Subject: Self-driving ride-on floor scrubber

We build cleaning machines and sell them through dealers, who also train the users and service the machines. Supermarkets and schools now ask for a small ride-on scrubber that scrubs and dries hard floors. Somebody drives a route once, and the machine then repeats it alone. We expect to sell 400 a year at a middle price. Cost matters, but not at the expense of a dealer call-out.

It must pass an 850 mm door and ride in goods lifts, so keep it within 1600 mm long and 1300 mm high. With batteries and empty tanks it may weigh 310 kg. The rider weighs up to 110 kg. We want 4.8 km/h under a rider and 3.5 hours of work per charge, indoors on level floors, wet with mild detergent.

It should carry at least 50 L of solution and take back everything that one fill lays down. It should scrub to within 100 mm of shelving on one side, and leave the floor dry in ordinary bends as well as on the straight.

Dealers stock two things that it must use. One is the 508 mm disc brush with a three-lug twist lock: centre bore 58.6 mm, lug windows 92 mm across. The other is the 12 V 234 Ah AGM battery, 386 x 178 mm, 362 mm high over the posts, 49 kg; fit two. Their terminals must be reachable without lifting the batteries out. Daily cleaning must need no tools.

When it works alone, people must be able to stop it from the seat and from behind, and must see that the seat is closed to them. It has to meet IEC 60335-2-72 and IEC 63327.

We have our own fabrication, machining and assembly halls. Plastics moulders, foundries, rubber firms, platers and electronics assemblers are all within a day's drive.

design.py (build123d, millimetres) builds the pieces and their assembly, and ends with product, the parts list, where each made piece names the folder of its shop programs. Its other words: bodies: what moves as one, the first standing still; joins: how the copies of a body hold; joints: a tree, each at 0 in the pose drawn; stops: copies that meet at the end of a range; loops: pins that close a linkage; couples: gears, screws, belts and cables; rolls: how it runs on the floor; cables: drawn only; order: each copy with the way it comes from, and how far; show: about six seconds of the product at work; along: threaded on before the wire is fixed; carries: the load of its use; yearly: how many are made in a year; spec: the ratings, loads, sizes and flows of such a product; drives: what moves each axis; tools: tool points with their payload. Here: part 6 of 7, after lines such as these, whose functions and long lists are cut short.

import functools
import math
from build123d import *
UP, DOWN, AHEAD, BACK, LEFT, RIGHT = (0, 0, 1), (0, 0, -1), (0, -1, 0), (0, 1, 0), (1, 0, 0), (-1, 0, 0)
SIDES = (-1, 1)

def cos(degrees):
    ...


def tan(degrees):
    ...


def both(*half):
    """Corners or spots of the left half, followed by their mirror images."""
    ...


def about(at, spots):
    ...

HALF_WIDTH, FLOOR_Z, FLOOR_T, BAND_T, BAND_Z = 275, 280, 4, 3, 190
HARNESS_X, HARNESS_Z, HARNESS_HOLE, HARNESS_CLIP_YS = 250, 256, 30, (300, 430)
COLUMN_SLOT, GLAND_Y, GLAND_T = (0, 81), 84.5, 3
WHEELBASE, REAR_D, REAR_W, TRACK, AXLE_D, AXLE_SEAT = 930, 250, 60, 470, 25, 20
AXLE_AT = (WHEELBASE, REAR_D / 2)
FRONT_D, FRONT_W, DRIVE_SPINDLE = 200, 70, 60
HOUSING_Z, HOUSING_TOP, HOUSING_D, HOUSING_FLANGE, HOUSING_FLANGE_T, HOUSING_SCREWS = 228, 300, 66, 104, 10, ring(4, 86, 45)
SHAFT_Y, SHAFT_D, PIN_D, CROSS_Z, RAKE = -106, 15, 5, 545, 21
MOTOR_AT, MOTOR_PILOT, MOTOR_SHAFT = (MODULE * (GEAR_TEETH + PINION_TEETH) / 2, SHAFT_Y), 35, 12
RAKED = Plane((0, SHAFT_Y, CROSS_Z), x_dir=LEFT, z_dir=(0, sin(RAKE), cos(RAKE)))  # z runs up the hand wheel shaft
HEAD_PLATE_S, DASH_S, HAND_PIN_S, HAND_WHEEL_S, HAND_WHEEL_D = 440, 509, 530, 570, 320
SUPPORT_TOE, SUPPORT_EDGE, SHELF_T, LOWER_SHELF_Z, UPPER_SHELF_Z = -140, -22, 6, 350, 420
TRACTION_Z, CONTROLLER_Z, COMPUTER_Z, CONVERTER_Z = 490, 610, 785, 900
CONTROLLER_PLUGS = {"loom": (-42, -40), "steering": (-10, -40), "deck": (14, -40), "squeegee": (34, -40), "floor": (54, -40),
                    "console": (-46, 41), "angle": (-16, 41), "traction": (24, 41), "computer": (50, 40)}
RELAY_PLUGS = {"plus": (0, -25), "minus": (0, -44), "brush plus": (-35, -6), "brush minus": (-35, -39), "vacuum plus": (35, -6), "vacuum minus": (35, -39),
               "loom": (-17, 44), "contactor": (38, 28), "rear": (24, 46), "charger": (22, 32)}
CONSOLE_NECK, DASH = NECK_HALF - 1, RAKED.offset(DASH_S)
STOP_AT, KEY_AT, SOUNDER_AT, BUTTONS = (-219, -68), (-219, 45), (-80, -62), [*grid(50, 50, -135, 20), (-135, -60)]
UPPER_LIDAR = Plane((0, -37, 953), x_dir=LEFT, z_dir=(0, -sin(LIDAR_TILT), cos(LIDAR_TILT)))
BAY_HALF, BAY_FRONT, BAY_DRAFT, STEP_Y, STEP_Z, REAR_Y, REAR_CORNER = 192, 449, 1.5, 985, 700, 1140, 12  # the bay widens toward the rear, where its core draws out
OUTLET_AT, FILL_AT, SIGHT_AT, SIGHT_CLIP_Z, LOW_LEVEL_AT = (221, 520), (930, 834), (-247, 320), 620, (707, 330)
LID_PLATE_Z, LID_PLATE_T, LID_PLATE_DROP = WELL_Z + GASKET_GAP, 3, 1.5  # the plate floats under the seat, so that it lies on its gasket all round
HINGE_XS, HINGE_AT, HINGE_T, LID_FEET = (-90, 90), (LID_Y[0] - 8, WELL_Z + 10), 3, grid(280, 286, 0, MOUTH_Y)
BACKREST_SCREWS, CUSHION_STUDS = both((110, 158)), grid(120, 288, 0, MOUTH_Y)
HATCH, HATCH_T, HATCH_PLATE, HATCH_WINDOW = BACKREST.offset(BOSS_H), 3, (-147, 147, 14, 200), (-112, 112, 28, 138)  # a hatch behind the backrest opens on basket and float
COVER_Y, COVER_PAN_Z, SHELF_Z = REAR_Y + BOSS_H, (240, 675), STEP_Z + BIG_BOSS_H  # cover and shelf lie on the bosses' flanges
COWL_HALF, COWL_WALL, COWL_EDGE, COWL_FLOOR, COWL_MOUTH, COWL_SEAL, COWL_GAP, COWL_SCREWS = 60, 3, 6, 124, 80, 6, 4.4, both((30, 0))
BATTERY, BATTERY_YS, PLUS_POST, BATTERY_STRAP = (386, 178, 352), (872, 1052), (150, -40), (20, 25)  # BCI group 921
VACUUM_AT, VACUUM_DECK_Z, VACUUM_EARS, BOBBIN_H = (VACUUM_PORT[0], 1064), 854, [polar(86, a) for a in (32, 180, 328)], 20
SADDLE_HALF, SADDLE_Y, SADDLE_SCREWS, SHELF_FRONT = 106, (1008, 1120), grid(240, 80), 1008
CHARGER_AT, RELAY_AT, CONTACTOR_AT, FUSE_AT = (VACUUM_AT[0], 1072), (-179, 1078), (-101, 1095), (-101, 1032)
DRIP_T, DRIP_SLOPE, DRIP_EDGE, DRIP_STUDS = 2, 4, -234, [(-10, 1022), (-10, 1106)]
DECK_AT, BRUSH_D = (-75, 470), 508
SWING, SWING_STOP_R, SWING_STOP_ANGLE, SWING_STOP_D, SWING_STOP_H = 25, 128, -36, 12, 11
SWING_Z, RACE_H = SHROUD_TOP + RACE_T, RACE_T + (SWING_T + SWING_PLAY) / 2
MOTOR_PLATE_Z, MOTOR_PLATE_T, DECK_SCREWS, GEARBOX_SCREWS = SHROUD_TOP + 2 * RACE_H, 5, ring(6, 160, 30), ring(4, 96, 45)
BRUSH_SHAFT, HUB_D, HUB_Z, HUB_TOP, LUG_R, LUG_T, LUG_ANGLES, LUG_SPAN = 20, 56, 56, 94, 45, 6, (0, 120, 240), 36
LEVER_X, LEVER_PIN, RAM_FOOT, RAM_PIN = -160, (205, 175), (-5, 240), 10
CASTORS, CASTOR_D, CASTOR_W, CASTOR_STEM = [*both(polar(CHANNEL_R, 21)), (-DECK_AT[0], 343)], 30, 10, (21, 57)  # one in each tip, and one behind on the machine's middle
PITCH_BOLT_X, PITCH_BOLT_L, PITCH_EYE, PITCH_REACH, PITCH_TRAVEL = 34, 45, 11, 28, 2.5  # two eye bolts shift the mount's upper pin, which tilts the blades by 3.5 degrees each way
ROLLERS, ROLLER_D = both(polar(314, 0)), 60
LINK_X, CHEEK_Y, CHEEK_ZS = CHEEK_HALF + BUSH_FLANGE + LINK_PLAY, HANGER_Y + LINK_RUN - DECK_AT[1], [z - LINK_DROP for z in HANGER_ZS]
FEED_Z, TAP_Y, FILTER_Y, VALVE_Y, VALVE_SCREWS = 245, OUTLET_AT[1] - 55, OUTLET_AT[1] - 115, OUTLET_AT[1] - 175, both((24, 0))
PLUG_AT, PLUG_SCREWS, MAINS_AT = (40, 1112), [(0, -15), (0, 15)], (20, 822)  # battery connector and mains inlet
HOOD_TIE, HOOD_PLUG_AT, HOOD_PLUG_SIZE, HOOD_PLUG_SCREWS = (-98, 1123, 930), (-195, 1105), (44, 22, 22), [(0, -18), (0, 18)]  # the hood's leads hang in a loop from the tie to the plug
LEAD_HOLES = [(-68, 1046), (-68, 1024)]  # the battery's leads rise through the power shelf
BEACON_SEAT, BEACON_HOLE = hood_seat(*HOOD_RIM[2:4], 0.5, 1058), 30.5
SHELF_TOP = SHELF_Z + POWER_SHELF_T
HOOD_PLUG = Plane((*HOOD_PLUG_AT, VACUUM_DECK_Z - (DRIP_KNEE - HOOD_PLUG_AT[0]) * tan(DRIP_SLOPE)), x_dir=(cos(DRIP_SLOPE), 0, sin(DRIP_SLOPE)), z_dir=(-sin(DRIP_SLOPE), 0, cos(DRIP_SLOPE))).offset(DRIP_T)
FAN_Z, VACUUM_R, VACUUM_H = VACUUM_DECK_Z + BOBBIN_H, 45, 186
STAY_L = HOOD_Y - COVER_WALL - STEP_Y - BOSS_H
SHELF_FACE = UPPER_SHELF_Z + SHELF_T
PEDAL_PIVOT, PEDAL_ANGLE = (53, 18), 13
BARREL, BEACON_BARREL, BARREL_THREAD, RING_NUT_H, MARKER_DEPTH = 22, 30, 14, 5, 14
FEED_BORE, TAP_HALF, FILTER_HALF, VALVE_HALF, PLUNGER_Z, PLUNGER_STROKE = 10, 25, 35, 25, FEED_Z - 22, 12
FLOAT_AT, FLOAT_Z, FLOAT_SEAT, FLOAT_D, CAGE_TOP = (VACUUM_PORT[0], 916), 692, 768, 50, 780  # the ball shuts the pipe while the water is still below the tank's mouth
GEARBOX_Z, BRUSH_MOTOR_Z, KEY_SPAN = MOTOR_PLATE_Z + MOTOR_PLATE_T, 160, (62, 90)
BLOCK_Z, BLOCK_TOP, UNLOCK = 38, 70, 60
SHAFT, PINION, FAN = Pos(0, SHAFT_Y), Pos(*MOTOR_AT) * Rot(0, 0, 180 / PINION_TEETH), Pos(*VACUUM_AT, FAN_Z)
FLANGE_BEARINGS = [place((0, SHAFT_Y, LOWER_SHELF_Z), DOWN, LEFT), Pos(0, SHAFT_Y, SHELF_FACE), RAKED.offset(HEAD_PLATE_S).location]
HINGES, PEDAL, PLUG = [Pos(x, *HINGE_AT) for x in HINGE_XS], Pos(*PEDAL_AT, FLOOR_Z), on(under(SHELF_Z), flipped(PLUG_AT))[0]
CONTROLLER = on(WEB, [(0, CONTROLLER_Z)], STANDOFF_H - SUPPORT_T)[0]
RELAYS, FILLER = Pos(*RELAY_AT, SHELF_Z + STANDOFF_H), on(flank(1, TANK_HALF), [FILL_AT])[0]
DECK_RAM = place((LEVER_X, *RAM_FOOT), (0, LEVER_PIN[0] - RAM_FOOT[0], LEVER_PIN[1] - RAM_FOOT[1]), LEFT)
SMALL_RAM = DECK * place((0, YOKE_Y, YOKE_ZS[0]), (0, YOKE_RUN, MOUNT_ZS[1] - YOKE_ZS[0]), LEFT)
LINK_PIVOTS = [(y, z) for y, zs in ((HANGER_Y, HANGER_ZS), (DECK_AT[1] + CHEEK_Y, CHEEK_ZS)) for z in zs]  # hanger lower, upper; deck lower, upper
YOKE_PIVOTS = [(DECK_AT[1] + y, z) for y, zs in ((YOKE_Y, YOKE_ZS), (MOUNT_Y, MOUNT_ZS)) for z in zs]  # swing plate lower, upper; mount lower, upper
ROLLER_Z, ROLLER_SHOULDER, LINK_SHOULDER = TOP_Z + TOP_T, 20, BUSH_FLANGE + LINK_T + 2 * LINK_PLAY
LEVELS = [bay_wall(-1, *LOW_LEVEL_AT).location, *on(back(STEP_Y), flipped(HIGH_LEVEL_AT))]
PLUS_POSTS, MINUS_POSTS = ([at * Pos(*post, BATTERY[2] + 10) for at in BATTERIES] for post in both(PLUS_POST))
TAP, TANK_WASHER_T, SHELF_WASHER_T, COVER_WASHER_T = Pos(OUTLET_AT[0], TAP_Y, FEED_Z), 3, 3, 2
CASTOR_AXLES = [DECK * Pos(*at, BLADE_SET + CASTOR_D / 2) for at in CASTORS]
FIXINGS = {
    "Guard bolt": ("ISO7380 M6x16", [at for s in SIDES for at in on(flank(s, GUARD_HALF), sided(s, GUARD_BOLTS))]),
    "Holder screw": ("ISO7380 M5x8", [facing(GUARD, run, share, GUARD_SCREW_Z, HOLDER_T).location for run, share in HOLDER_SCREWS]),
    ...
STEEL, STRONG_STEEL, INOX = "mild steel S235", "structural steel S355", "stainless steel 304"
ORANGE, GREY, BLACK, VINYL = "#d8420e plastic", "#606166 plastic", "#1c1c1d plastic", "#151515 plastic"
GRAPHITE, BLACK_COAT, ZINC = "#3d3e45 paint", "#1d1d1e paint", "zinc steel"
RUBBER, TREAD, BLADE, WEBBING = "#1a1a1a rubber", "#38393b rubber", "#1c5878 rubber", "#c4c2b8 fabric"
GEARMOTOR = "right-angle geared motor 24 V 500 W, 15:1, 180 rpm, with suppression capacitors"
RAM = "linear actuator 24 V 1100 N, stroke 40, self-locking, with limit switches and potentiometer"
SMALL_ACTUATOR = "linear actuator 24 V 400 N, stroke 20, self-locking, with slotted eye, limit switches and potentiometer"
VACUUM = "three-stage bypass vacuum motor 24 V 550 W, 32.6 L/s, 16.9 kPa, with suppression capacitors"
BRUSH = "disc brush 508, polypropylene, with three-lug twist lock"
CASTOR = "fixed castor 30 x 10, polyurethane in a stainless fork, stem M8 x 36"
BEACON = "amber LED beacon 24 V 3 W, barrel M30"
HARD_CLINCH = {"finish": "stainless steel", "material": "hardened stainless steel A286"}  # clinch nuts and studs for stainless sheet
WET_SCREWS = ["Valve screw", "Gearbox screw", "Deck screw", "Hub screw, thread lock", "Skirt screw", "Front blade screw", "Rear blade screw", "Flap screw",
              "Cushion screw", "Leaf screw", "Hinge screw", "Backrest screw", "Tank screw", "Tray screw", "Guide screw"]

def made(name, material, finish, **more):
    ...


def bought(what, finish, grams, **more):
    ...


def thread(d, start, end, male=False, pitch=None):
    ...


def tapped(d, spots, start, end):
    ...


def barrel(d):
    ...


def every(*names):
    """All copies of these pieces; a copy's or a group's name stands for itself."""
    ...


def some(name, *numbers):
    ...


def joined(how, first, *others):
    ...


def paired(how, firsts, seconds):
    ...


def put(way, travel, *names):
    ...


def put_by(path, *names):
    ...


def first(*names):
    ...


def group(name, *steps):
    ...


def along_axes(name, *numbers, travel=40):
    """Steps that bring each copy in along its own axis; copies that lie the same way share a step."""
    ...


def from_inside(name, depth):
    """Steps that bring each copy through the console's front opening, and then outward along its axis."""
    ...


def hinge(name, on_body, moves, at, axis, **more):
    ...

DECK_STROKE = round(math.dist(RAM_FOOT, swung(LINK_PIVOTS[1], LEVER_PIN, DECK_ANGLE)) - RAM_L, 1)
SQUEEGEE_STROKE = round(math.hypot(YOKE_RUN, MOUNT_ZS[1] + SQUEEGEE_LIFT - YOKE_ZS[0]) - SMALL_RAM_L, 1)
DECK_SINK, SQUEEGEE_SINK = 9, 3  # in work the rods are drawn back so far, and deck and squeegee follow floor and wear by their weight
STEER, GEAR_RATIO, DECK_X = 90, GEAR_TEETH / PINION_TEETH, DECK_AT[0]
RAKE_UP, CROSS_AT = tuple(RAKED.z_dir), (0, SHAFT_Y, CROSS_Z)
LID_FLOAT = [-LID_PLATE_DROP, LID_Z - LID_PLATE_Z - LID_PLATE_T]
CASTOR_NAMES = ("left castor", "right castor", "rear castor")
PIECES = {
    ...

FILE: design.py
    "Pull loop": bought("webbing pull strap 25 x 150 with an end loop and a hand loop", "black fabric", 10, material="fabric"),
    "Battery": bought("AGM battery 12 V 234 Ah, BCI group 921", "#2a2c30 plastic", 49000, threads=tapped(8, both(PLUS_POST), BATTERY[2] + 10, BATTERY[2])),
    "Battery strap": bought("two-part lashing strap 25 with end loops and cam buckle", "black fabric", 70, material="fabric"),
    "Power shelf": made("Power shelf", STEEL, ZINC),
    "Vacuum saddle": made("Vacuum saddle", STEEL, ZINC),
    "Drip cover": made("Drip cover", STEEL, ZINC),
    "Shelf grommet": bought("cable grommet 9 for a 12 hole in 3 mm", RUBBER, 1, material="rubber EPDM"),
    "Edge trim": bought("edge trim 6 x 9.5 for 3 mm sheet", RUBBER, 3, material="rubber EPDM"),
    "Relay board": made("Relay board", "FR4", "green"),
    "Charger": bought("on-board charger 24 V 20 A, sealed, with drive lock-out", "aluminium", 1900),
    "Contactor": bought("main contactor 24 V 125 A with coil diode", BLACK, 360),
    "Main fuse": bought("battery terminal fuse 100 A in its holder", BLACK, 90),
    "Control fuse": bought("bolt-down fuse 10 A in its holder", BLACK, 70),
    "Charger fuse": bought("bolt-down fuse 30 A in its holder", BLACK, 70),
    "Battery connector": bought("battery connector pair with pull handle, two poles, 120 A", "#b02020 plastic", 160),
    "Hood connector": bought("keyed connector pair with flange, 12 poles, 24 V 7.5 A, IP67", BLACK, 45),
    "Vibration mount": bought("rubber bobbin 20 x 20, M6 male and female", RUBBER, 16, threads=[thread(6, (0, 0, 0), (0, 0, -12), True), *tapped(6, [(0, 0)], BOBBIN_H, BOBBIN_H - 10)]),
    "Vacuum motor": bought(VACUUM, ZINC, 1900, threads=tapped(4, COWL_SCREWS, VACUUM_H, VACUUM_H - 8)),
    "Vacuum fan": bought(VACUUM, "aluminium", 900),
    "Cooling cowl": made("Cooling cowl", "HDPE", BLACK),
    "Cowl seal": bought("self-adhesive closed-cell foam strip 6 x 6", "black foam", 2, material="foam"),
    "Muffler": bought("vacuum exhaust muffler 40", BLACK, 90),
    "Exhaust elbow": bought("rubber elbow 42, long leg", RUBBER, 100, material="rubber EPDM"),
    "Exhaust clamp": bought("worm-drive hose clamp 32 to 50", "stainless steel", 15),
    "Exhaust bend": bought("PVC pipe bend 38 x 42", BLACK, 40, material="PVC"),
    "Vacuum duct": bought("rubber elbow 42", RUBBER, 80, material="rubber EPDM"),
    "Duct clamp": bought("worm-drive hose clamp 32 to 50", "stainless steel", 15),
    "Rear hood": made("Rear hood", "ABS", ORANGE),
    "Battery cover": made("Battery cover", "ABS", ORANGE),
    "Hood seal": bought("self-adhesive closed-cell foam strip 20 x 10", "black foam", 30, material="foam"),
    "Louvre": bought("self-adhesive louvre vent 110 x 80", BLACK, 22, material="ABS"),
    "Hood stay": bought("spacer M5 x 157, male and female", ZINC, 105, threads=[thread(5, (0, 0, 0), (0, 0, -8), True), *tapped(5, [(0, 0)], STAY_L, STAY_L - 10)]),
    "Stay washer": bought("heavy washer DIN 7349 M5", "stainless steel", 2.4),
    "Cover washer": bought("heavy washer DIN 7349 M5", "stainless steel", 2.4),
    "Beacon base": bought(BEACON, BLACK, 60, threads=barrel(BEACON_BARREL)),
    "Beacon lens": bought(BEACON, "#f09a10 plastic", 45, material="PC"),
    "Lift arm": made("Lift arm", STRONG_STEEL, BLACK_COAT),
    "Lift tube": made("Lift tube", STEEL, BLACK_COAT),
    "Lift lever": made("Lift lever", STEEL, BLACK_COAT),
    "Deck link": made("Deck link", STEEL, BLACK_COAT),
    "Link bush": bought("flanged plastic bush 12 x 14 x 6", "#55554f plastic", 1, material="acetal (POM)"),
    "Link pivot": bought("shoulder screw 12 x 9, M10 x 12", "stainless steel", 30, threads=[thread(10, (0, 0, -LINK_SHOULDER), (0, 0, -LINK_SHOULDER - 12), True)]),
    "Deck actuator": bought(RAM, BLACK, 1000),
    "Deck actuator rod": bought(RAM, "stainless steel", 200),
    "Actuator pin": bought("grooved clevis pin 10 x 27", "stainless steel", 20),
    "Actuator clip": {"bought": "DIN6799 8"},
    "Motor plate": made("Motor plate", STEEL, BLACK_COAT),
    "Cheek tie": made("Cheek tie", STEEL, BLACK_COAT),
    "Swing stop": made("Swing stop", STEEL, BLACK_COAT),
    "Swing race": made("Swing race", "acetal (POM)", BLACK),
    "Deck shroud": made("Deck shroud", "steel DC01", GRAPHITE),
    "Deck skirt": made("Deck skirt", "rubber EPDM", RUBBER),
    "Skirt band": made("Skirt band", INOX, GRAPHITE),
    "Deck nozzle": bought("snap-in hose elbow 12", "#e6e2cf plastic", 8, material="acetal (POM)"),
    "Brush gearbox": bought(GEARMOTOR, "#3a3a3c paint", 2900, threads=tapped(8, GEARBOX_SCREWS, GEARBOX_Z, GEARBOX_Z + 15)),
    "Brush motor": bought(GEARMOTOR, BLACK_COAT, 5200),
    "Brush shaft": bought(GEARMOTOR, "steel", 450, threads=tapped(8, [(0, 0)], HUB_Z + 1, HUB_Z + 22)),
    "Brush hub": made("Brush hub", "aluminium 6061-T6", "aluminium"),
    "Hub washer": bought("washer 8.4 x 30 x 3", "stainless steel", 15),
    "Brush block": bought(BRUSH, BLACK, 2100, material="PP"),
    "Brush bristles": bought(BRUSH, "#202020 plastic", 800, material="PP"),
    "Swing plate": made("Swing plate", INOX, BLACK_COAT),
    "Squeegee yoke": made("Squeegee yoke", INOX, BLACK_COAT),
    "Squeegee mount": made("Squeegee mount", INOX, BLACK_COAT),
    "Pitch bridge": made("Pitch bridge", INOX, BLACK_COAT),
    "Pitch bolt": bought("eye bolt DIN 444 B M8 x 45", "stainless steel", 28, material=INOX, threads=[thread(8, (0, 0, 17), (0, 0, PITCH_BOLT_L), True)]),
    "Pitch nut": {"bought": "ISO4035 M8", "finish": "stainless steel"},
    "Yoke bush": bought("flanged plastic bush 8 x 10 x 3", "#55554f plastic", 0.5, material="acetal (POM)"),
    "Yoke pin": bought("grooved clevis pin 8 x 115", "stainless steel", 48),
    "Yoke clip": {"bought": "DIN6799 6"},
    "Actuator spacer": made("Actuator spacer", "acetal (POM)", BLACK),
    "Rod spacer": made("Rod spacer", "acetal (POM)", BLACK),
    "Squeegee actuator": bought(SMALL_ACTUATOR, BLACK, 260),
    "Squeegee actuator rod": bought(SMALL_ACTUATOR, "aluminium", 25),
    "Squeegee top": made("Squeegee top", INOX, BLACK_COAT),
    "Inner wall": made("Inner wall", INOX, BLACK_COAT),
    "Outer wall": made("Outer wall", INOX, BLACK_COAT),
    "End cap": made("End cap", INOX, BLACK_COAT),
    "End flap": made("End flap", "rubber NBR", RUBBER),
    "Flap washer": bought("heavy washer DIN 7349 M5", "stainless steel", 2.4),
    "Castor fork": bought(CASTOR, "stainless steel", 28, material=INOX, threads=[thread(8, *((0, 0, z) for z in CASTOR_STEM), True)]),
    "Castor wheel": bought(CASTOR, BLACK, 8),
    "Castor nut": {"bought": "ISO4035 M8", "finish": "stainless steel"},
    "Suction stub": made("Suction stub", INOX, BLACK_COAT),
    "Squeegee post": made("Squeegee post", INOX, BLACK_COAT),
    "Squeegee arm": made("Squeegee arm", INOX, BLACK_COAT),
    "Front blade": made("Front blade", "rubber NBR", BLADE),
    "Rear blade": made("Rear blade", "rubber NBR", BLADE),
    "Front band": made("Front band", INOX, "stainless steel"),
    "Rear band": made("Rear band", INOX, "stainless steel"),
    "Band latch": bought("over-centre latch, weld-on", "stainless steel", 35, material=INOX),
    "End roller": made("End roller", "acetal (POM)", BLACK),
    "Tank strut": made("Tank strut", "HDPE", BLACK),
    "Clip lug": made("Clip lug", STEEL, GRAPHITE),
    "Roller screw": bought("shoulder screw ISO 7379 10 x 20, M8", "stainless steel", 28, threads=[thread(8, (0, 0, -ROLLER_SHOULDER), (0, 0, -ROLLER_SHOULDER - 13), True)]),
    "Star knob": bought("star knob 40 with bush M8", BLACK, 22, threads=tapped(8, [(0, 0)], 0, 14)),
    "Squeegee elbow": bought("hose cuff 38, 60 degrees", RUBBER, 45, material="rubber EPDM"),
    "Guard nut": {"bought": "ISO7040 M6"},
    "Electronics nut": {"bought": "ISO10511 M4"},
    "Power nut": {"bought": "ISO10511 M4"},
    "Saddle nut": {"bought": "ISO7040 M6"},
    "Connector nut": {"bought": "ISO10511 M4"},
    "Plug nut": {"bought": "ISO10511 M4"},
    "Drip nut": {"bought": "ISO10511 M4"},
    "Hood plug nut": {"bought": "ISO10511 M4"},
    "Bobbin nut": {"bought": "ISO7040 M6"},
    "Earth nut": {"bought": "ISO7040 M5"},
    "Drain clip nut": {"bought": "ISO7040 M5"},
    "Deck nut": {"bought": "ISO7040 M6", "finish": "stainless steel"},
    "Skirt nut": {"bought": "ISO7040 M5", "finish": "stainless steel"},
    "Roller nut": {"bought": "ISO7040 M8", "finish": "stainless steel"},
    "Pivot nut": {"bought": "ISO4035 M10", "finish": "stainless steel"},
    "Nose nut": {"bought": "CLINCH M5"},
    "Carrier nut": {"bought": "CLINCH M5"},
    "Console nut": {"bought": "CLINCH M6"},
    "Panel nut": {"bought": "CLINCH M4"},
    "Wing bracket nut": {"bought": "CLINCH M5"},
    "Foot nut": {"bought": "CLINCH M5"},
    "Hood nut": {"bought": "CLINCH M5"},
    "Tray nut": {"bought": "CLINCH M6"},
    "Backrest nut": {"bought": "CLINCH M5", **HARD_CLINCH},
    "Front blade nut": {"bought": "CLINCH M5", **HARD_CLINCH},
    "Rear blade nut": {"bought": "CLINCH M5", **HARD_CLINCH},
    "Flap nut": {"bought": "CLINCH M5", **HARD_CLINCH},
    "Electronics stud": {"bought": "STUD M4x12"},
    "Power stud": {"bought": "STUD M4x12"},
    "Plug stud": {"bought": "STUD M4x12"},
    "Drip stud": {"bought": "STUD M4x12"},
    "Hood plug stud": {"bought": "STUD M4x12"},
    "Basket stud": {"bought": "STUD M4x12", **HARD_CLINCH},
    "Knob stud": {"bought": "STUD M8x20", **HARD_CLINCH},
    "Saddle stud": {"bought": "STUD M6x16"},
    "Earth stud": {"bought": "STUD M5x12"},
    "Earth washer": {"bought": "ISO7089 M5"},
    **{name: {"bought": f"{standard} A2", "finish": "stainless steel"} if name in WET_SCREWS else {"bought": standard} for name, (standard, _) in FIXINGS.items()},
}

BODIES = {
    "frame": every("Floor plate"),
    "fork": every("Kingpin", "Fork plate", "Drive gearbox", "Traction motor", "Traction brake", "Fork screw", "Kingpin bearing inner", "Sprocket key", "Fork sprocket", "Kingpin nut, thread lock", "Magnet holder", "Angle magnet", "Loop clip-1", "Loop clip screw-1"),
    "front wheel": every("Drive wheel", "Drive tyre"),
    "right wheel": every("Rear wheel-1", "Rear tyre-1", *some("Wheel bearing outer", 1, 2)),
    "left wheel": every("Rear wheel-2", "Rear tyre-2", *some("Wheel bearing outer", 3, 4)),
    "steering shaft": every("Steering shaft", "Shaft sprocket", "Steering gear", "Joint yoke-1", *some("Bearing insert", 1, 2), *some("Collar screw", 1, 2), *some("Cross pin", 1, 2, 3)),
    "steering pinion": every("Steering pinion", "Steering motor shaft", "Pinion screw"),
    "cross": every("Joint cross"),
    "hand wheel": every("Hand wheel", "Hand wheel shaft", "Hand wheel pin", "Joint yoke-2", "Bearing insert-3", "Collar screw-3", "Cross pin-4"),
    "lift arms": every("Lift arm", "Lift tube", "Lift lever", *some("Link bush", 3, 4, 7, 8)),
    "right link": every("Deck link-1", *some("Link bush", 1, 5)),
    "left link": every("Deck link-2", *some("Link bush", 2, 6)),
    "deck actuator": every("Deck actuator"),
    "deck rod": every("Deck actuator rod", "Actuator pin-2", "Actuator clip-2"),
    "deck": every("Motor plate", "Cheek tie", "Swing stop", "Swing race", "Deck shroud", "Deck skirt", "Skirt band", "Skirt screw", "Skirt nut", "Deck screw", "Deck nut", "Deck nozzle", "Brush gearbox", "Brush motor", "Gearbox screw",
                  *some("Link pivot", 5, 6, 7, 8), *some("Pivot nut", 5, 6, 7, 8)),
    "brush": every("Brush shaft", "Brush hub", "Hub washer", "Hub screw, thread lock", "Brush block", "Brush bristles"),
    "swing plate": every("Swing plate", *some("Yoke pin", 1, 2), *some("Yoke clip", 1, 2), "Actuator spacer"),
    "lower yoke": every("Squeegee yoke-1", *some("Yoke bush", 1, 2, 5, 6)),
    "upper yoke": every("Squeegee yoke-2", *some("Yoke bush", 3, 4, 7, 8)),
    "squeegee actuator": every("Squeegee actuator"),
    "squeegee rod": every("Squeegee actuator rod"),
    "squeegee": every("Squeegee mount", "Squeegee top", "Inner wall", "Outer wall", "End cap", "Suction stub", "Squeegee post", "Squeegee arm", "Knob stud", "Front blade", "Rear blade", "Front band", "Rear band", "Front blade screw",
                      "Rear blade screw", "Front blade nut", "Rear blade nut", "Band latch", "Roller screw", "Roller nut", "Star knob", "Squeegee elbow", *some("Yoke pin", 3, 4), *some("Yoke clip", 3, 4), "Rod spacer",
                      "Pitch bridge", "Pitch bolt", "Pitch nut", "End flap", "Flap washer", "Flap screw", "Flap nut", "Castor fork", "Castor nut"),
    **{name: [wheel] for name, wheel in zip(CASTOR_NAMES, every("Castor wheel"))},
    "left roller": every("End roller-1"),
    "right roller": every("End roller-2"),
    "seat": every("Seat lid", "Lid insert", "Lid foot", "Seat cushion", "Lid sleeve", "Cushion screw", "Torque hinge leaf", "Leaf screw"),
    "lid plate": every("Lid plate", "Lid gasket"),
    "pedal": every("Pedal treadle"),
    "vacuum fan": every("Vacuum fan"),
    "valve plunger": every("Valve plunger"),
    "tap plug": every("Tap plug"),
}

JOINS = [
    # MIG welds of the chassis, the fork, the guard, the column support, the lift arms and the motor plate; TIG on the squeegee; spot welds on brackets and latch
    *joined("weld", "Floor plate", "Side plate", "Nose band", "Tail plate", "Cross member", "Axle gusset", "Stop post", "Deck hanger", "Actuator lug", "Clip lug"),
    *paired("weld", every("Side plate") * 2, every("Guard post", "Axle saddle")), *paired("weld", some("Side plate", 1, 1, 2, 2), every("Axle gusset")),
    *paired("weld", every("Side plate") * 2, some("Cross member", 1, 1, 2, 2)), *joined("weld", "Fork plate", "Kingpin"), *joined("weld", "Front guard", "Guard rib"),
    *joined("weld", "Column support", "Column base", "Column gusset", "Lower shelf", "Upper shelf", "Head plate"),
    *joined("weld", "Column base", "Column gusset"), *joined("weld", "Upper shelf", "Column gusset"), *joined("weld", "Sensor carrier", "Panel bracket"),
    *joined("weld", "Lift tube-1", "Lift arm", "Lift lever"), *joined("weld", "Lift tube-2", "Lift arm"), *joined("weld", "Squeegee top", "Inner wall", "Outer wall", "End cap", "Suction stub"),
    *joined("weld", "Squeegee mount", "Squeegee post", "Pitch bridge"), *paired("weld", every("Squeegee post"), every("Squeegee arm")), *joined("weld", "Motor plate", "Cheek tie", "Swing stop"), *joined("weld", "Rear band", "Band latch"),
    # Spin welds in the tanks and the seat lid
    *joined("weld", "Solution tank", "Fill neck", "Outlet elbow", "Sight elbow", *some("Tank insert", *range(1, 9)), "Solution tank insert", "Tank plug", "Long tank plug"),
    *joined("weld", "Recovery tank", "Drain elbow", *some("Tank insert", 9, 10), "Recovery tank insert", "Tank strut"), *joined("weld", "Seat lid", "Lid insert"),
    *paired("press", every("Stop post"), every("Stop buffer")),
    *joined("crimp", "Bristle holder", "Bristles"), *joined("press", "Kingpin housing", "Kingpin bearing outer"), *joined("press", "Kingpin", "Kingpin bearing inner", "Sprocket key"),
    *joined("press", "Rear axle", "Wheel bearing inner"), *paired("press", some("Rear wheel", 1, 1, 2, 2), every("Wheel bearing outer")),
    *joined("press", "Steering shaft", *some("Cross pin", 1, 2, 3)), *joined("press", "Hand wheel shaft", "Cross pin-4", "Hand wheel pin"),
    # Self-clinching nuts, studs and standoffs
    *joined("press", "Column support", *some("Standoff", 1, 2, 3, 4), "Electronics stud", "Console nut"), *joined("press", "Power shelf", *some("Standoff", 5, 6, 7, 8), "Power stud", "Plug stud", "Saddle stud", "Hood nut"),
    *joined("press", "Lidar bracket", "Nose nut"), *joined("press", "Sensor carrier", "Carrier nut", "Panel nut-1"), *joined("press", "Vacuum saddle", "Earth stud", "Drip stud"),
    *paired("press", every("Panel bracket", "Wing bracket", "Foot bracket", "End cap"), every(*some("Panel nut", 2, 3), "Wing bracket nut", "Foot nut", "Flap nut")),
    *joined("press", "Inner wall", "Front blade nut"), *joined("press", "Outer wall", "Rear blade nut"), *joined("press", "Squeegee top", "Knob stud"), *joined("press", "Battery tray", "Tray nut"),
    *joined("press", "Hatch plate", "Backrest nut", "Basket stud"), *joined("press", "Drip cover", "Hood plug stud"),
    # The console's inserts are pressed hot into drilled holes, from inside
    *joined("press", "Console", "Console insert"),
    # Seals, grommets, hoses and bushes
    *joined("press", "Recovery tank", "Tank seal", "Level seal-2"), *joined("press", "Solution tank", "Level seal-1"),
    *paired("press", every("Tank seal", "Level seal"), every("Suction inlet", "Standpipe", "Relief valve", "Low level switch", "High level switch")),
    *joined("press", "Floor plate", "Floor grommet", "Riser grommet"), *joined("press", "Cross member-1", "Harness bush", "Lead bush"), *joined("press", "Sensor carrier", "Carrier grommet"),
    *joined("press", "Exhaust elbow", "Muffler", "Exhaust bend"), *joined("press", "Suction inlet", "Inlet elbow", "Suction bend"), *joined("press", "Seat lid", "Lid foot"), *joined("press", "Power shelf", "Shelf grommet"),
    *joined("press", "Solution filter", "Shut-off tap", "Solenoid valve"), *joined("press", "Outlet elbow", "Shut-off tap"), *joined("press", "Sight hose", "Sight elbow"), *joined("press", "Drain hose", "Drain elbow", "Drain plug"),
    *joined("press", "Vacuum duct", "Standpipe", "Vacuum motor"), *joined("press", "Vacuum motor", "Muffler"), *joined("press", "Suction stub", "Squeegee elbow"),
    *paired("press", some("Deck link", 1, 2) * 2 + some("Lift arm", 1, 2) * 2, some("Link bush", 1, 2, 5, 6, 3, 4, 7, 8)), *paired("press", some("Squeegee yoke", 1, 1, 2, 2) * 2, every("Yoke bush")),
    *joined("clamp", "Drain hose", "Hose clamp"), *joined("clamp", "Exhaust elbow", "Exhaust clamp"), *joined("clamp", "Vacuum duct", "Duct clamp"), *joined("clamp", "Lead conduit", "Conduit clip"),
    *joined("snap", "Console", "Marker lamp"), *joined("snap", "Rear hood", "Rear marker lamp"), *joined("snap", "Deck shroud", "Deck nozzle"),
    *joined("glue", "Floor plate", "Floor mat", "Harness gland"), *paired("glue", every(*some("Side plate", 1, 1, 2), "Rear hood"), every("Harness clip")),
    *joined("glue", "Magnet holder", "Kingpin", "Angle magnet"), *joined("glue", "Column shell", "Foot bracket"), *joined("glue", "Rear hood", "Hood seal", "Louvre"), *joined("glue", "Power shelf", "Edge trim"),
    *joined("glue", "Lid plate", "Lid gasket"), *joined("glue", "Hatch plate", "Hatch gasket", "Hatch pad"), *joined("glue", "Rear hood", "Cowl seal"), *joined("glue", "Vacuum saddle", "Inlet gasket"),
    *joined("glue", "Floor plate", "Slide tape"), *joined("glue", "Battery tray", "Battery mat"), *paired("tie", every("Battery strap", "Pull loop"), every("Battery tray") * 4), *paired("rests", every("Battery"), every("Battery mat") * 2),
]

JOINTS = [
    # The stop posts lie a few degrees beyond the controller's range.
    hinge("steering", "frame", "fork", (0, 0, HOUSING_Z), UP, range=[-STEER, STEER]),
    hinge("traction", "fork", "front wheel", (0, 0, FRONT_D / 2), LEFT),
    hinge("right wheel", "frame", "right wheel", (-TRACK / 2, *AXLE_AT), LEFT),
    hinge("left wheel", "frame", "left wheel", (TRACK / 2, *AXLE_AT), LEFT),
    hinge("steering shaft", "frame", "steering shaft", (0, SHAFT_Y, UPPER_SHELF_Z), UP),
    hinge("steering pinion", "frame", "steering pinion", (*MOTOR_AT, SHELF_FACE), UP),
    hinge("cross", "steering shaft", "cross", CROSS_AT, BACK),
    hinge("hand wheel", "frame", "hand wheel", tuple(RAKED.offset(HEAD_PLATE_S).origin), RAKE_UP),
    hinge("lift arms", "frame", "lift arms", (DECK_X, *LINK_PIVOTS[1]), LEFT),
    hinge("deck", "lift arms", "deck", (DECK_X, *LINK_PIVOTS[3]), LEFT),

    hinge("right link", "frame", "right link", (DECK_X - LINK_X, *LINK_PIVOTS[0]), LEFT),
    hinge("left link", "frame", "left link", (DECK_X + LINK_X, *LINK_PIVOTS[0]), LEFT),
    hinge("deck actuator", "frame", "deck actuator", (LEVER_X, *RAM_FOOT), LEFT),
    {"name": "deck lift", "type": "slide", "on": "deck actuator", "moves": "deck rod", "at": tuple((DECK_RAM * Pos(0, 0, 140)).position), "axis": tuple(Plane(DECK_RAM).z_dir), "range": [-DECK_SINK, DECK_STROKE]},
    hinge("brush", "deck", "brush", (*DECK_AT, GEARBOX_Z), UP),
    hinge("squeegee swing", "deck", "swing plate", (*DECK_AT, SWING_Z), UP, range=[-SWING, SWING], holds_by="load"),
    hinge("upper yoke", "swing plate", "upper yoke", (DECK_X, *YOKE_PIVOTS[1]), LEFT),
    hinge("lower yoke", "swing plate", "lower yoke", (DECK_X, *YOKE_PIVOTS[0]), LEFT),
    hinge("squeegee", "upper yoke", "squeegee", (DECK_X, *YOKE_PIVOTS[3]), LEFT),
    hinge("squeegee actuator", "swing plate", "squeegee actuator", (DECK_X, *YOKE_PIVOTS[0]), LEFT),
    {"name": "squeegee lift", "type": "slide", "on": "squeegee actuator", "moves": "squeegee rod", "at": tuple((SMALL_RAM * Pos(0, 0, 70)).position), "axis": tuple(Plane(SMALL_RAM).z_dir), "range": [-SQUEEGEE_SINK, SQUEEGEE_STROKE]},
    *(hinge(name, "squeegee", name, (*about(DECK_AT, [at])[0], ROLLER_Z + 10), UP) for name, at in zip(("left roller", "right roller"), ROLLERS)),
    *(hinge(name, "squeegee", name, tuple(at.position), LEFT) for name, at in zip(CASTOR_NAMES, CASTOR_AXLES)),
    hinge("seat", "frame", "seat", (0, *HINGE_AT), LEFT, range=[0, 100], holds_by=["Torque hinge foot-1", "Torque hinge leaf-1"]),
    {"name": "lid plate", "type": "slide", "on": "seat", "moves": "lid plate", "at": (*CUSHION_STUDS[0], LID_PLATE_Z), "axis": UP, "range": LID_FLOAT, "holds_by": "load"},
    hinge("pedal", "frame", "pedal", tuple((PEDAL * Pos(0, *PEDAL_PIVOT)).position), LEFT, range=[0, PEDAL_ANGLE], holds_by=["Pedal base-1", "Pedal treadle-1"]),
    hinge("vacuum fan", "frame", "vacuum fan", (*VACUUM_AT, FAN_Z + 96), UP),
    {"name": "valve", "type": "slide", "on": "frame", "moves": "valve plunger", "at": (OUTLET_AT[0], VALVE_Y, PLUNGER_Z + 8), "axis": UP, "range": [0, PLUNGER_STROKE]},
    hinge("tap", "frame", "tap plug", tuple(TAP.position), DOWN, range=[0, 90], holds_by=["Shut-off tap-1", "Tap plug-1"]),
]

LOOPS = [
    {"between": ["cross", "hand wheel"], "at": (13, SHAFT_Y, CROSS_Z), "axis": LEFT},
    {"between": ["right link", "deck"], "at": (DECK_X - LINK_X, *LINK_PIVOTS[2]), "axis": LEFT},
    {"between": ["left link", "deck"], "at": (DECK_X + LINK_X, *LINK_PIVOTS[2]), "axis": LEFT},
    {"between": ["deck rod", "lift arms"], "at": (LEVER_X, *LEVER_PIN), "axis": LEFT},  # the pin only pushes: in its slot the deck floats on the brush
    {"between": ["lower yoke", "squeegee"], "at": (DECK_X, *YOKE_PIVOTS[2]), "axis": LEFT},
    {"between": ["squeegee rod", "squeegee"], "at": (DECK_X, *YOKE_PIVOTS[3]), "axis": LEFT},  # likewise: in the rod's slot the squeegee floats on its castors
]

ORDER = [
    first("Floor plate"), put(DOWN, 60, "Cross member"), put(DOWN, 110, "Deck hanger", "Stop post", "Actuator lug", "Clip lug"),
    put(RIGHT, 30, "Side plate-1"), put(LEFT, 30, "Side plate-2"), put(AHEAD, 160, "Nose band"), put(BACK, 30, "Tail plate"), put(DOWN, 220, "Guard post", "Axle gusset", "Axle saddle"), *along_axes("Side screw"),
    put(DOWN, 30, "Stop buffer"), put(UP, 20, "Floor grommet", "Riser grommet"), put(AHEAD, 50, "Harness bush", "Lead bush"), put(DOWN, 240, "Harness gland", *some("Harness clip", 1, 2, 3)), put(DOWN, 240, "Loop clip-2"), *along_axes("Loop clip screw", 2, travel=20),
    put(UP, 20, "Floor mat", "Slide tape"), put(UP, 40, "Pedal base", "Pedal treadle"), *along_axes("Pedal screw"),
    group("lower lidar", first("Lidar bracket"), *along_axes("Nose nut", travel=10), put(DOWN, 60, "Lidar-1", "Lidar window-1"), *along_axes("Lidar screw", 1, 2)), put(DOWN, 200, "@lower lidar"), *along_axes("Nose screw"),
    group("steering head", first("Kingpin housing"), put(DOWN, 30, "Kingpin bearing outer-1", "Kingpin bearing inner-1"), put(UP, 30, "Kingpin bearing outer-2", "Kingpin bearing inner-2")),
    put(DOWN, 250, "@steering head"), *along_axes("Housing screw"),
    group("fork", first("Fork plate"), put(UP, 20, "Kingpin"), *along_axes("Loop clip", 1), *along_axes("Loop clip screw", 1), put(DOWN, 20, "Drive gearbox", "Traction motor", "Traction brake", "Drive wheel", "Drive tyre"), *along_axes("Fork screw")),
    put(DOWN, 300, "@fork"), put(LEFT, 20, "Sprocket key"), put(UP, 50, "Fork sprocket"), put(UP, 30, "Kingpin nut, thread lock"), put(UP, 20, "Magnet holder"), put(UP, 20, "Angle magnet"),
    group("column",
          first("Column support"), put(AHEAD, 20, "Column gusset"), put(AHEAD, 260, "Lower shelf"), put(AHEAD, 260, "Upper shelf"), put(DOWN, 20, "Column base"), put(RAKE_UP, 30, "Head plate"),
          put(BACK, 20, *some("Standoff", 1, 2, 3, 4), "Electronics stud"), *along_axes("Console nut"), put(AHEAD, 260, "Traction controller", "Controller board", "Navigation computer", "DC converter"),
          *along_axes("Electronics nut"), *along_axes("Board screw", 1, 2, 3, 4), put(UP, 120, "Angle sensor"), *along_axes("Angle sensor screw"),
          *(put(Plane(at).z_dir, 80, f"Flange bearing-{k}", f"Bearing insert-{k}") for k, at in enumerate(FLANGE_BEARINGS, 1)), *along_axes("Bearing screw"),
          put(AHEAD, 100, "Steering gear"), put(UP, 240, "Steering shaft"), *along_axes("Collar screw", 1, 2, travel=60), put(DOWN, 50, "Shaft sprocket"), put(UP, 60, "Joint yoke", "Joint cross"), *along_axes("Cross pin", 1, 2, 3, travel=70),
          group("steering motor", first("Steering motor", "Steering motor shaft"), put(DOWN, 40, "Steering pinion"), put(Plane(PINION).x_dir, 20, "Pinion screw")),
          put(UP, 60, "@steering motor"), *along_axes("Motor screw")),
    put(UP, 70, "@column"), *along_axes("Base screw"), {"put": every("Chain"), "in_place": "opened"}, put_by([(0, 0, 30), (0, -90, 0)], "Chain tensioner"), *along_axes("Tensioner screw"),
    group("sensors", first("Sensor carrier"), put(AHEAD, 30, "Panel bracket"), *along_axes("Carrier nut", travel=10), *along_axes("Panel nut", travel=10), put(AHEAD, 20, "Carrier grommet"), put(AHEAD, 30, "Panel spacer"),
          put(AHEAD, 60, "Depth camera", "Depth camera face", "Depth camera lens", "Depth camera emitter"), *along_axes("Depth camera screw"),
          put(UPPER_LIDAR.z_dir, 90, "Lidar-2", "Lidar window-2"), *along_axes("Lidar screw", 3, 4)),
    put(AHEAD, 160, "@sensors"), *along_axes("Carrier screw"),
    group("console", first("Console"), *from_inside("Console insert", -36), put(RAKE_UP, 60, "Stop switch", "Stop button-1"), put(RAKE_UP, 60, "Push button", "Key switch", "Sounder", "Touchscreen"), *along_axes("Screen screw"),
          *along_axes("Marker lamp"), *along_axes("Side camera"), *from_inside("Console ring nut", 42),
          *along_axes("Side depth camera"), *along_axes("Side camera screw"), put(AHEAD, 20, "Wing bracket"),
          *along_axes("Wing bracket screw"), *along_axes("Wing bracket nut", travel=10)),
    put(BACK, 260, "@console"), *along_axes("Console washer"), *along_axes("Console screw"),
    put(RAKE_UP, 520, "Hand wheel shaft"), *along_axes("Cross pin", 4, travel=90), *along_axes("Collar screw", 3, travel=120), put(RAKE_UP, 60, "Hand wheel"), put(RAKED.y_dir, 70, "Hand wheel pin"),
    group("panel", first("Sensor panel"), put(AHEAD, 10, "Camera gasket"), put(AHEAD, 40, "Front camera"), put(BACK, 100, "Camera ring nut")), put(AHEAD, 120, "@panel"), *along_axes("Panel screw"),
    group("shell", first("Column shell"), put(BACK, 80, "Foot bracket"), *along_axes("Foot nut", travel=10)), put(AHEAD, 200, "@shell"), *along_axes("Wing screw"), *along_axes("Foot screw"),
    put(UP, 40, "Lidar shield"), *along_axes("Shield screw"),
    # Each tank is welded and leak-tested on the bench, and lifts out again with its elbow
    group("solution tank", first("Solution tank"), *along_axes("Tank insert", *range(1, 9)), *along_axes("Solution tank insert"), *along_axes("Tank plug", travel=80), *along_axes("Long tank plug", travel=80),
          put(LEFT, 30, "Fill neck"), put(BACK, 30, "Sight elbow"), put(DOWN, 30, "Outlet elbow"),
          *along_axes("Level seal", 1, travel=20), put(Plane(LEVELS[0]).z_dir, 70, "Low level switch"), put(LEFT, 40, "Fill cap"), put(AHEAD, 20, "Conduit clip"), *along_axes("Conduit screw")),
    put(UP, 640, "@solution tank"), *along_axes("Tank washer", 1, 2, 3, 4), *along_axes("Tank screw", 1, 2, 3, 4), put(UP, 520, "Lead conduit"),
    put(AHEAD, 40, "Shut-off tap", "Tap plug"), put(AHEAD, 40, "Solution filter"), put_by([(0, -14, 0), (0, 0, -200)], "Solenoid valve", "Valve plunger"), *along_axes("Valve screw"),
    group("recovery tank", first("Recovery tank"), *along_axes("Tank insert", 9, 10), *along_axes("Recovery tank insert"), *along_axes("Tank strut", travel=140), put(DOWN, 30, "Drain elbow"), put(BACK, 20, "Tank seal", "Level seal-2"),
          put_by([(0, -38, 0), (0, 0, 52), (0, -150, 0), (0, 0, 300)], "Standpipe"),
          put(BACK, 70, "High level switch", "Suction inlet", "Relief valve"), put_by([(0, -190, 0), (0, 0, 300)], "Inlet elbow"), *along_axes("Hood stay")),
    put(UP, 740, "@recovery tank"), *along_axes("Tank washer", 5, 6), *along_axes("Tank screw", 5, 6),
    group("power shelf", first("Power shelf"), put(DOWN, 20, *some("Standoff", 5, 6, 7, 8), "Power stud", "Saddle stud"), put(UP, 20, "Plug stud", "Shelf grommet"), *along_axes("Hood nut", travel=10), put(AHEAD, 20, "Edge trim"),
          put(UP, 40, "Relay board", "Charger", "Contactor", "Control fuse"), *along_axes("Board screw", 5, 6, 7, 8), *along_axes("Power nut"), put(DOWN, 20, "Battery connector"), *along_axes("Plug nut"),
          group("vacuum", first("Vacuum saddle"), put(UP, 20, "Earth stud"), put(DOWN, 20, "Drip stud", "Earth washer"), *along_axes("Earth nut"), *along_axes("Vibration mount"), *along_axes("Bobbin nut"),
                put(UP, 50, "Vacuum motor", "Vacuum fan"), *along_axes("Vacuum screw"), put(DOWN, 170, "Vacuum duct"), put(AHEAD, 30, "Duct clamp"),
                put(UP, 80, "Cooling cowl"), *along_axes("Cowl screw"), put(BACK, 40, "Mains inlet", "Inlet gasket"), put_by([(0, -35, 0), (0, 0, -140)], "Inlet ring nut")),
          put(UP, 80, "@vacuum"), *along_axes("Saddle nut", travel=160), put(RIGHT, 20, "Charger fuse"), *along_axes("Connector screw"), *along_axes("Connector nut"),
          group("drip cover", first("Drip cover"), put(-HOOD_PLUG.z_dir, 20, "Hood plug stud"), put(HOOD_PLUG.z_dir, 20, "Hood connector"), *along_axes("Hood plug nut")),
          put_by([(0, 0, 10), (-260, 0, 0)], "@drip cover"), put_by([(0, 0, 12), (-260, 0, 0)], "Drip nut-1"), put_by([(0, 0, 12), (0, 80, 0)], "Drip nut-2"), put(RIGHT, 40, "Muffler"), put(RIGHT, 40, "Exhaust clamp"), put(RIGHT, 40, "Exhaust elbow")),
    put(BACK, 180, "@power shelf"), put(LEFT, 40, *some("Shelf washer", 1, 2)), put(RIGHT, 40, *some("Shelf washer", 3, 4)), *along_axes("Shelf screw"),
    group("hood", first("Rear hood"), put(BACK, 60, "Rear stop switch", "Stop button-2"), put(BACK, 60, "Start button", "Drain clip", "Louvre"), *along_axes("Drain clip screw"), *along_axes("Drain clip nut"),
          *along_axes("Rear marker lamp"), put(AHEAD, 180, "Hood ring nut", "Harness clip-4"),
          put(BEACON_SEAT.z_dir, 40, "Beacon base", "Beacon lens"), put_by([tuple(BEACON_SEAT.z_dir * -20), (0, -120, 0)], "Beacon ring nut"), put(AHEAD, 20, "Hood seal"), put(AHEAD, 180, "Cowl seal")),
    put(BACK, 180, "@hood"), *along_axes("Hood screw"), *along_axes("Stay washer"), *along_axes("Stay screw"),
    # The pack is strapped and wired in the open, and slides in on its tray from a lift table; for service it is drawn out as far as its guides allow
    group("battery pack", first("Battery tray"), *along_axes("Tray nut", travel=10), put(UP, 50, "Battery mat", "Tray guide"), put(UP, 50, "Battery"),
          *({"put": [strap], "in_place": "tied"} for strap in every("Battery strap", "Pull loop")), put(UP, 20, "Main fuse"), *along_axes("Terminal screw")),
    put(BACK, 400, "@battery pack"), *along_axes("Tray screw"), *along_axes("Guide screw"), put_by([(0, 5, 0), (8, 0, 0), (0, 40, 0)], "Battery cover"), put(BACK, 20, "Sight clip"), *along_axes("Cover washer"), *along_axes("Cover screw"), *along_axes("Sight clip screw"),
    put(BACK, 60, "Suction bend", "Exhaust bend"), put(UP, 480, "Sight hose"),
    put_by([(0, 30, 0), (0, 0, -240)], "Hose clamp"), {"put": every("Drain hose"), "in_place": "threaded"},  # a straight hose, fed under the frame and bent up by hand
    put(UP, 40, "Drain plug"),
    # With the seat raised, two knobs free the hatch, which brings the basket out with it; the float's cage then unscrews in sight
    put_by([(0, 0, FLOAT_SEAT - CAGE_TOP - 1), (-56, 0, 0), (0, 0, 136), (0, -150, 0), (0, 0, 300)], "Float cage", "Float ball"),
    group("hatch", first("Hatch plate"), *along_axes("Backrest nut", travel=10), put(HATCH.z_dir, 20, "Basket stud"), put(-HATCH.z_dir, 20, "Hatch gasket", "Hatch pad", "Strainer basket"), *along_axes("Basket nut", travel=20),
          put(HATCH.z_dir, 20, "Backrest"), *along_axes("Backrest screw", travel=60)),
    put_by([tuple(HATCH.z_dir * 120), (0, 0, 320)], "@hatch"), *along_axes("Hatch knob", travel=60),
    group("seat", first("Seat lid"), *along_axes("Lid insert"), put(UP, 20, "Seat cushion"), put(DOWN, 20, "Lid plate", "Lid foot"), put(DOWN, 20, "Lid gasket"), put(DOWN, 40, "Lid sleeve"), *along_axes("Cushion screw", travel=50),
          *(put(DOWN, 20, f"Torque hinge foot-{k}", f"Torque hinge leaf-{k}") for k in (1, 2)), *along_axes("Leaf screw")),
    put_by([(0, 0, 40), (0, -60, 0), (0, 0, 300)], "@seat"), *along_axes("Hinge screw"),
    put(RIGHT, 160, "Strap reel-1", "Right strap", "Strap catch-1"), put(LEFT, 160, "Strap reel-2", "Left strap", "Strap catch-2"), *along_axes("Reel screw", travel=60), *along_axes("Catch screw"),
    group("rear axle", first("Rear axle"),
          *(step for k, way in ((1, RIGHT), (2, LEFT)) for step in (
              group(f"wheel {k}", first(f"Rear wheel-{k}", f"Rear tyre-{k}"), put(-Vector(way), 30, f"Wheel bearing outer-{2 * k - 1}", f"Wheel bearing inner-{2 * k - 1}"), put(way, 50, f"Bearing spacer-{k}"),
                    put(way, 30, f"Wheel bearing outer-{2 * k}", f"Wheel bearing inner-{2 * k}")),
              put(way, 80, f"@wheel {k}"), put(way, 20, f"Axle spacer-{k}")))),
    put(DOWN, 260, "@rear axle"), *along_axes("Axle screw, thread lock"),
    group("lift arms", first("Lift tube-1"), put(RIGHT, 60, "Lift lever"), put(RIGHT, 20, "Lift arm-1"), put(LEFT, 20, "Lift tube-2"), put(LEFT, 20, "Lift arm-2"), put(LEFT, 12, *some("Link bush", 3, 7)), put(RIGHT, 12, *some("Link bush", 4, 8))),
    put(DOWN, 240, "@lift arms"),
    *(step for k, way in ((1, LEFT), (2, RIGHT)) for step in (group(f"link {k}", first(f"Deck link-{k}"), put(way, 12, *some("Link bush", k, k + 4))), put(DOWN, 200, f"@link {k}"))),
    *along_axes("Link pivot", 1, 2, 3, 4, travel=24), *along_axes("Pivot nut", 1, 2, 3, 4, travel=12),
    put_by([(0, -10, -35), (0, 0, -210)], "Deck actuator", "Deck actuator rod"), put_by([(35, 0, 0), (0, 0, -260)], "Actuator pin"), put(DOWN, 20, "Actuator clip"),
    group("deck", first("Motor plate"), put(AHEAD, 50, "Cheek tie"), put(DOWN, 20, "Swing stop"), put(UP, 70, "Brush gearbox", "Brush motor", "Brush shaft"), *along_axes("Gearbox screw"), put(DOWN, 60, "Swing race-2"), put(DOWN, 150, "Swing plate"),
          put(DOWN, 60, "Swing race-1"), put(DOWN, 60, "Deck shroud"), *along_axes("Deck screw"), *along_axes("Deck nut", 3, 4, travel=12),
          *(put_by([(0, 0, 10), (0, s * 70, 0), (0, 0, 120)], *some("Deck nut", *ks)) for s, ks in zip(SIDES, ((5, 6), (1, 2)))), put(DOWN, 60, "Brush hub"), put(DOWN, 20, "Hub washer"), *along_axes("Hub screw, thread lock"),
          put(UP, 30, "Deck nozzle"), put(DOWN, 80, "Deck skirt"), put(DOWN, 80, "Skirt band"), *along_axes("Skirt screw"), *along_axes("Skirt nut", travel=15),
          *(step for k in (1, 2) for step in (
              group(f"yoke {k}", first(f"Squeegee yoke-{k}"), put(LEFT, 12, *some("Yoke bush", 2 * k - 1, 2 * k + 3)), put(RIGHT, 12, *some("Yoke bush", 2 * k, 2 * k + 4))), put(BACK, 140, f"@yoke {k}"))),
          put(BACK, 60, "Squeegee actuator", "Squeegee actuator rod"),
          group("mount", first("Squeegee mount"), put(BACK, 20, "Pitch bridge"), put(DOWN, 20, "Squeegee post"), put(DOWN, 20, "Squeegee arm"),
                *(step for k in (1, 2) for step in (group(f"pitch bolt {k}", first(f"Pitch bolt-{k}"), put(BACK, 30, f"Pitch nut-{k}")), put(AHEAD, 60, f"@pitch bolt {k}"))), put(BACK, 30, *some("Pitch nut", 3, 4))),
          put(BACK, 60, "@mount"), put(AHEAD, 30, "Actuator spacer"), put(UP, 40, "Rod spacer"),
          *along_axes("Yoke pin", travel=130), put(UP, 14, "Yoke clip")),
    put(DOWN, 260, "@deck"), *(put_by([(s * 24, 0, 0), (0, 0, -15), (s * 320, 0, 0)], *some("Link pivot", k, k + 2)) for s, k in zip(SIDES, (5, 6))),
    *(put_by([(-s * 10, 0, 0), (0, 0, -10), (0, -28, 0), (0, 0, 132 - z), (0, -12, 0), (s * 420, 0, 0)], f"Pivot nut-{k + j}") for z, k in zip(CHEEK_ZS, (5, 7)) for j, s in enumerate(SIDES)),
    {"put": every("Brush block", "Brush bristles"), "turn": {"at": (*DECK_AT, 0), "axis": UP, "angle": -UNLOCK}, "from": DOWN, "travel": 90},
    group("squeegee", first("Squeegee top"), put(DOWN, 30, "Knob stud"), put(UP, 20, "Suction stub"), put(DOWN, 20, "Inner wall", "Outer wall"),
          *(step for k in (1, 2) for step in (group(f"end cap {k}", first(f"End cap-{k}"), *along_axes("Flap nut", k, travel=10)), put(DOWN, 50, f"@end cap {k}"))),
          *along_axes("Front blade nut", travel=10), *along_axes("Rear blade nut", travel=10),
          put(DOWN, 60, "Front blade", "Rear blade"), put(DOWN, 60, "Front band"), group("rear band", first("Rear band"), put(RIGHT, 30, "Band latch")), put(DOWN, 60, "@rear band"),
          *along_axes("Front blade screw"), *along_axes("Rear blade screw"), put(DOWN, 60, "End flap"), *along_axes("Flap washer"), *along_axes("Flap screw"),
          *(step for k in (1, 2, 3) for step in (group(f"castor {k}", first(f"Castor fork-{k}", f"Castor wheel-{k}"), put(UP, 30, f"Castor nut-{k}")), put(DOWN, 80, f"@castor {k}"))), *along_axes("Castor nut", 4, 5, 6),
          put(UP, 20, "End roller"), *along_axes("Roller screw"), *along_axes("Roller nut"), put(UP, 40, "Squeegee elbow")),
    put_by([(0, 34, 0), (0, 0, -160)], "@squeegee"), put_by([(0, 0, 24), (0, 65, 0), (0, 0, -200)], "Star knob"),
    group("guard", first("Front guard"), put(DOWN, 20, "Guard rib"), put(DOWN, 40, "Bristle holder", "Bristles"), *along_axes("Holder screw")), put(DOWN, 120, "@guard"), *along_axes("Guard bolt"), *along_axes("Guard nut", travel=60),
]

FLOWS = [{"of": "water", "bar": 0.05, "in": (*OUTLET_AT, FLOOR_Z), "out": (OUTLET_AT[0], VALVE_Y - VALVE_HALF - 12, FEED_Z), "open": {"valve": 0}, "shut": shut, "bore": 6}
         for shut in ({"valve": PLUNGER_STROKE}, {"tap": 90})]

BEND, LOOM, MAINS, POWER, MOTOR, LEAD, SIGNAL = 3.1, 11, 7, 9, 7, 6, 4  # bend radius in diameters; diameters of the cables
RED_WIRE, EARTH_WIRE, SHEATH = "#a81c1c rubber", "#7aa520 rubber", "#1b1b1b rubber"

# Ways of the harness
RISER_Y, SENSOR_Y, GAP_Y, TAIL_WAY, BAY_Z, LANE_Y = 50, -12, (STEP_Y + SHELF_FRONT) / 2, 1142, 659, 122
EAVES_X, EAVES_Z = DRIP_EDGE - 14, 815  # leads from above loop round under the drip cover's edge, where their drops fall off
PLUG_YS, PLUG_Z, PLUG_IN, PLUG_OUT = [PLUG_AT[1] + 5 * s for s in SIDES], SHELF_Z - 11, PLUG_AT[0] + 45, PLUG_AT[0] - 45
FUSE_IN, FUSE_OUT = ((FUSE_AT[0], FUSE_AT[1] + v, SHELF_TOP + 36) for v in (14, -14))
CONTACT_IN, CONTACT_OUT = ((CONTACTOR_AT[0], CONTACTOR_AT[1] + v, SHELF_TOP + 66) for v in (-13, 13))
TRACTION_FOOT, CHARGER_FRONT, CHARGER_BACK = TRACTION_Z - 40, CHARGER_AT[1] - 48, CHARGER_AT[1] + 48
CONSOLE_UNITS = [(DASH.location, STOP_AT, 40), (DASH.location, KEY_AT, 35), (DASH.location, SOUNDER_AT, 30), *((DASH.location, at, 35) for at in BUTTONS)]


def cable(d, *way, finish=SHEATH):
    """Straight runs joined by bends; a body's name takes the points after it, and from one body to the next the cable hangs free."""
    runs, through = [("frame", [])], []
    for item in way:
        runs.append((item, [])) if isinstance(item, str) else runs[-1][1].append(Vector(item))
    for body, points in (run for run in runs if run[1]):
        ways = [(b - a).normalized() for a, b in zip(points, points[1:])]
        stops = [(points[0], ways[0])]
        for corner, a, b in zip(points[1:], ways, ways[1:]):
            half, r = a.get_angle(b) / 2, BEND * d
            stops += [(corner - a * r * tan(half), a), (corner + (b - a).normalized() * (r / cos(half) - r), (a + b).normalized()), (corner + b * r * tan(half), b)]
        through += [[body, [round(v, 2) for v in at], [round(v, 4) for v in along]] for at, along in [*stops, (points[-1], ways[-1])]]
    return {"d": d, "finish": finish, "through": through}


def pair(d, starts, way, ends):
    """A red and a black wire side by side along one way, each with a start and an end of its own."""
    aside = lambda s: [item if isinstance(item, str) else Vector(item) + Vector(1, 1, 1) * (s * 0.37 * d) for item in way]
    return [cable(d, *start, *aside(s), *end, finish=finish) for s, start, end, finish in zip(SIDES, starts, ends, (RED_WIRE, SHEATH))]


def off(frame, spot, *heights):
    """Points along a place's z, over a spot on it."""
    return [(frame * Pos(*spot, w)).position for w in heights]


def relay_plug(name, z, u=0, v=0):
    return off(RELAYS * Pos(u, v), RELAY_PLUGS[name], 10, z - RELAYS.position.Z)


def controller_plug(name, y, u=0, v=0):
    return off(CONTROLLER * Pos(u, v), CONTROLLER_PLUGS[name], CONTROLLER.position.Y - y, 10)


def up_the_slot(x, y=GLAND_Y):
    """From under the floor, behind the steering chain, to the front of the controllers."""
    return [(x, y, HARNESS_Z), (x, y, 322), (x, RISER_Y, 435)]


def to_computer(x, y=SENSOR_Y):
    top = COMPUTER_Z + 71
    return [(x, y, top + 30), (x, 76, top + 30), (x, 76, top)]


def to_console_plug(k):
    """Down the right side of the column support, as the k-th lead of the bundle."""
    u, v = SIGNAL * (k % 3 - 1), SIGNAL * (k // 3 - 1)
    return [(-80 + u, SENSOR_Y + v, 992 - v), (-80 + u, SENSOR_Y + v, 720), *controller_plug("console", RISER_Y + v, 2 * u, v)]


def round_the_eaves(y):
    """From above the exhaust to under the drip cover."""
    return [(-200, y, 985), (EAVES_X, y, 940), (EAVES_X, y, EAVES_Z)]


def to_rear_plug(k, z=EAVES_Z):
    return relay_plug("rear", z, SIGNAL * (k - 2.5))[::-1]


def to_hood_plug(k):
    """Through the tie on the hood, and in a loop over the drip cover that lets the hood come right off, as the k-th lead of five."""
    (x, y, z), aside = HOOD_TIE, 3 * (k - 2)
    plug = HOOD_PLUG.from_local_coords((HOOD_PLUG_SIZE[0] / 2, aside, HOOD_PLUG_SIZE[2] / 2 + aside))
    loop = [(x, y, z + 32), (x, y, 868), (x, 1020, 866), (-148, 1020, 862), (-148, HOOD_PLUG_AT[1], 860)]
    return [*(Vector(at) + Vector(1, 1, 1) * aside for at in loop), plug]


# Supply rails
#   Mains, only while charging: from the inlet on the saddle to the charger, which is fused inside; its earth also goes to a stud of its own there.
#   Battery, 24 V 234 Ah: two batteries in series, fuse 100 A on the plus post, connector 120 A, contactor, all on 25 mm2; the charger gives 20 A through a fuse of 30 A.
#   Control, 24 V: from the contactor's inlet through the 10 A control fuse and the key switch; it feeds lamps, sounder and both converters.
#   Stop circuit: key switch, console stop, rear stop and the charger's lock-out contact in series with a self-holding relay, which only the key's reset position pulls in.
#   Run, 24 V: from that relay to the contactor's coil, the valve, the gate drivers of brush and vacuum, and the traction controller's enable input. A stop thus cuts each motor
#     twice and shuts the valve, and the spring brake closes; the controller reads the run and switched rails, and will not start on a welded contactor.
#   Switched, 24 V 100 A: from the contactor to the relay board's studs, and on to the traction controller on 10 mm2.
#   Small drives, 24 V: switched rail through 15 A on the relay board and two cores of the loom to the controller board.
#   12 V 10 A: DC converter to the computer, which feeds screen, lidars and cameras.   5 V 1 A: on each board, for logic, encoders and gate drivers.
# Drivers and inputs
#   Traction motor 70 A peak: traction controller, by two 10 mm2 wires looped round the kingpin, with a third lead for brake and encoder; the pedal is its input too.
#   Brush motor 21 A, 43 A peak, and vacuum motor 23 A: a MOSFET switch that chops at 45 A and a fuse each on the relay board, by pairs of 6 mm2.
#   Steering motor 3.1 A, 6.1 A peak, with its encoder: a 6.5 A bridge; deck and squeegee actuators with their potentiometers: a 3.6 A bridge each; all on the controller board, by one lead each.
#   Contactor, valve, marker lamps, beacon and sounder: low-side switches on the controller board.
#   Angle sensor, seat switch, level switches and buttons: inputs of the controller board, which talks CAN with the computer and the traction controller.
#   Rear stop, start button, beacon and rear markers: on the hood, by a service loop and one connector to the relay board.
CABLES = [
    # Battery circuit
    cable(POWER, *off(PLUS_POSTS[0], (0, 0), 4), *off(MINUS_POSTS[1], (0, 0), 4)),
    cable(POWER, *off(PLUS_POSTS[1], (0, 40), 18), (PLUS_POST[0], PLUG_YS[0], PLUG_Z), (PLUG_IN, PLUG_YS[0], PLUG_Z), finish=RED_WIRE),
    cable(POWER, *off(MINUS_POSTS[0], (0, 0), 4), (178, 950, BAY_Z), (178, 1010, BAY_Z), (178, PLUG_YS[1], PLUG_Z), (PLUG_IN, PLUG_YS[1], PLUG_Z)),
    *(cable(POWER, (PLUG_OUT, y, PLUG_Z), (hole[0], y, low), (*hole, low), (*hole, Vector(end[0]).Z), *end, finish=finish)
      for y, hole, low, end, finish in zip(PLUG_YS, LEAD_HOLES, (672, 660), ([(*CONTACT_IN[:2], CONTACT_IN[2] + 4)], relay_plug("minus", 788)[::-1]), (RED_WIRE, SHEATH))),
    cable(POWER, CONTACT_OUT, (*CONTACT_OUT[:2], 804), *relay_plug("plus", 804)[::-1], finish=RED_WIRE),
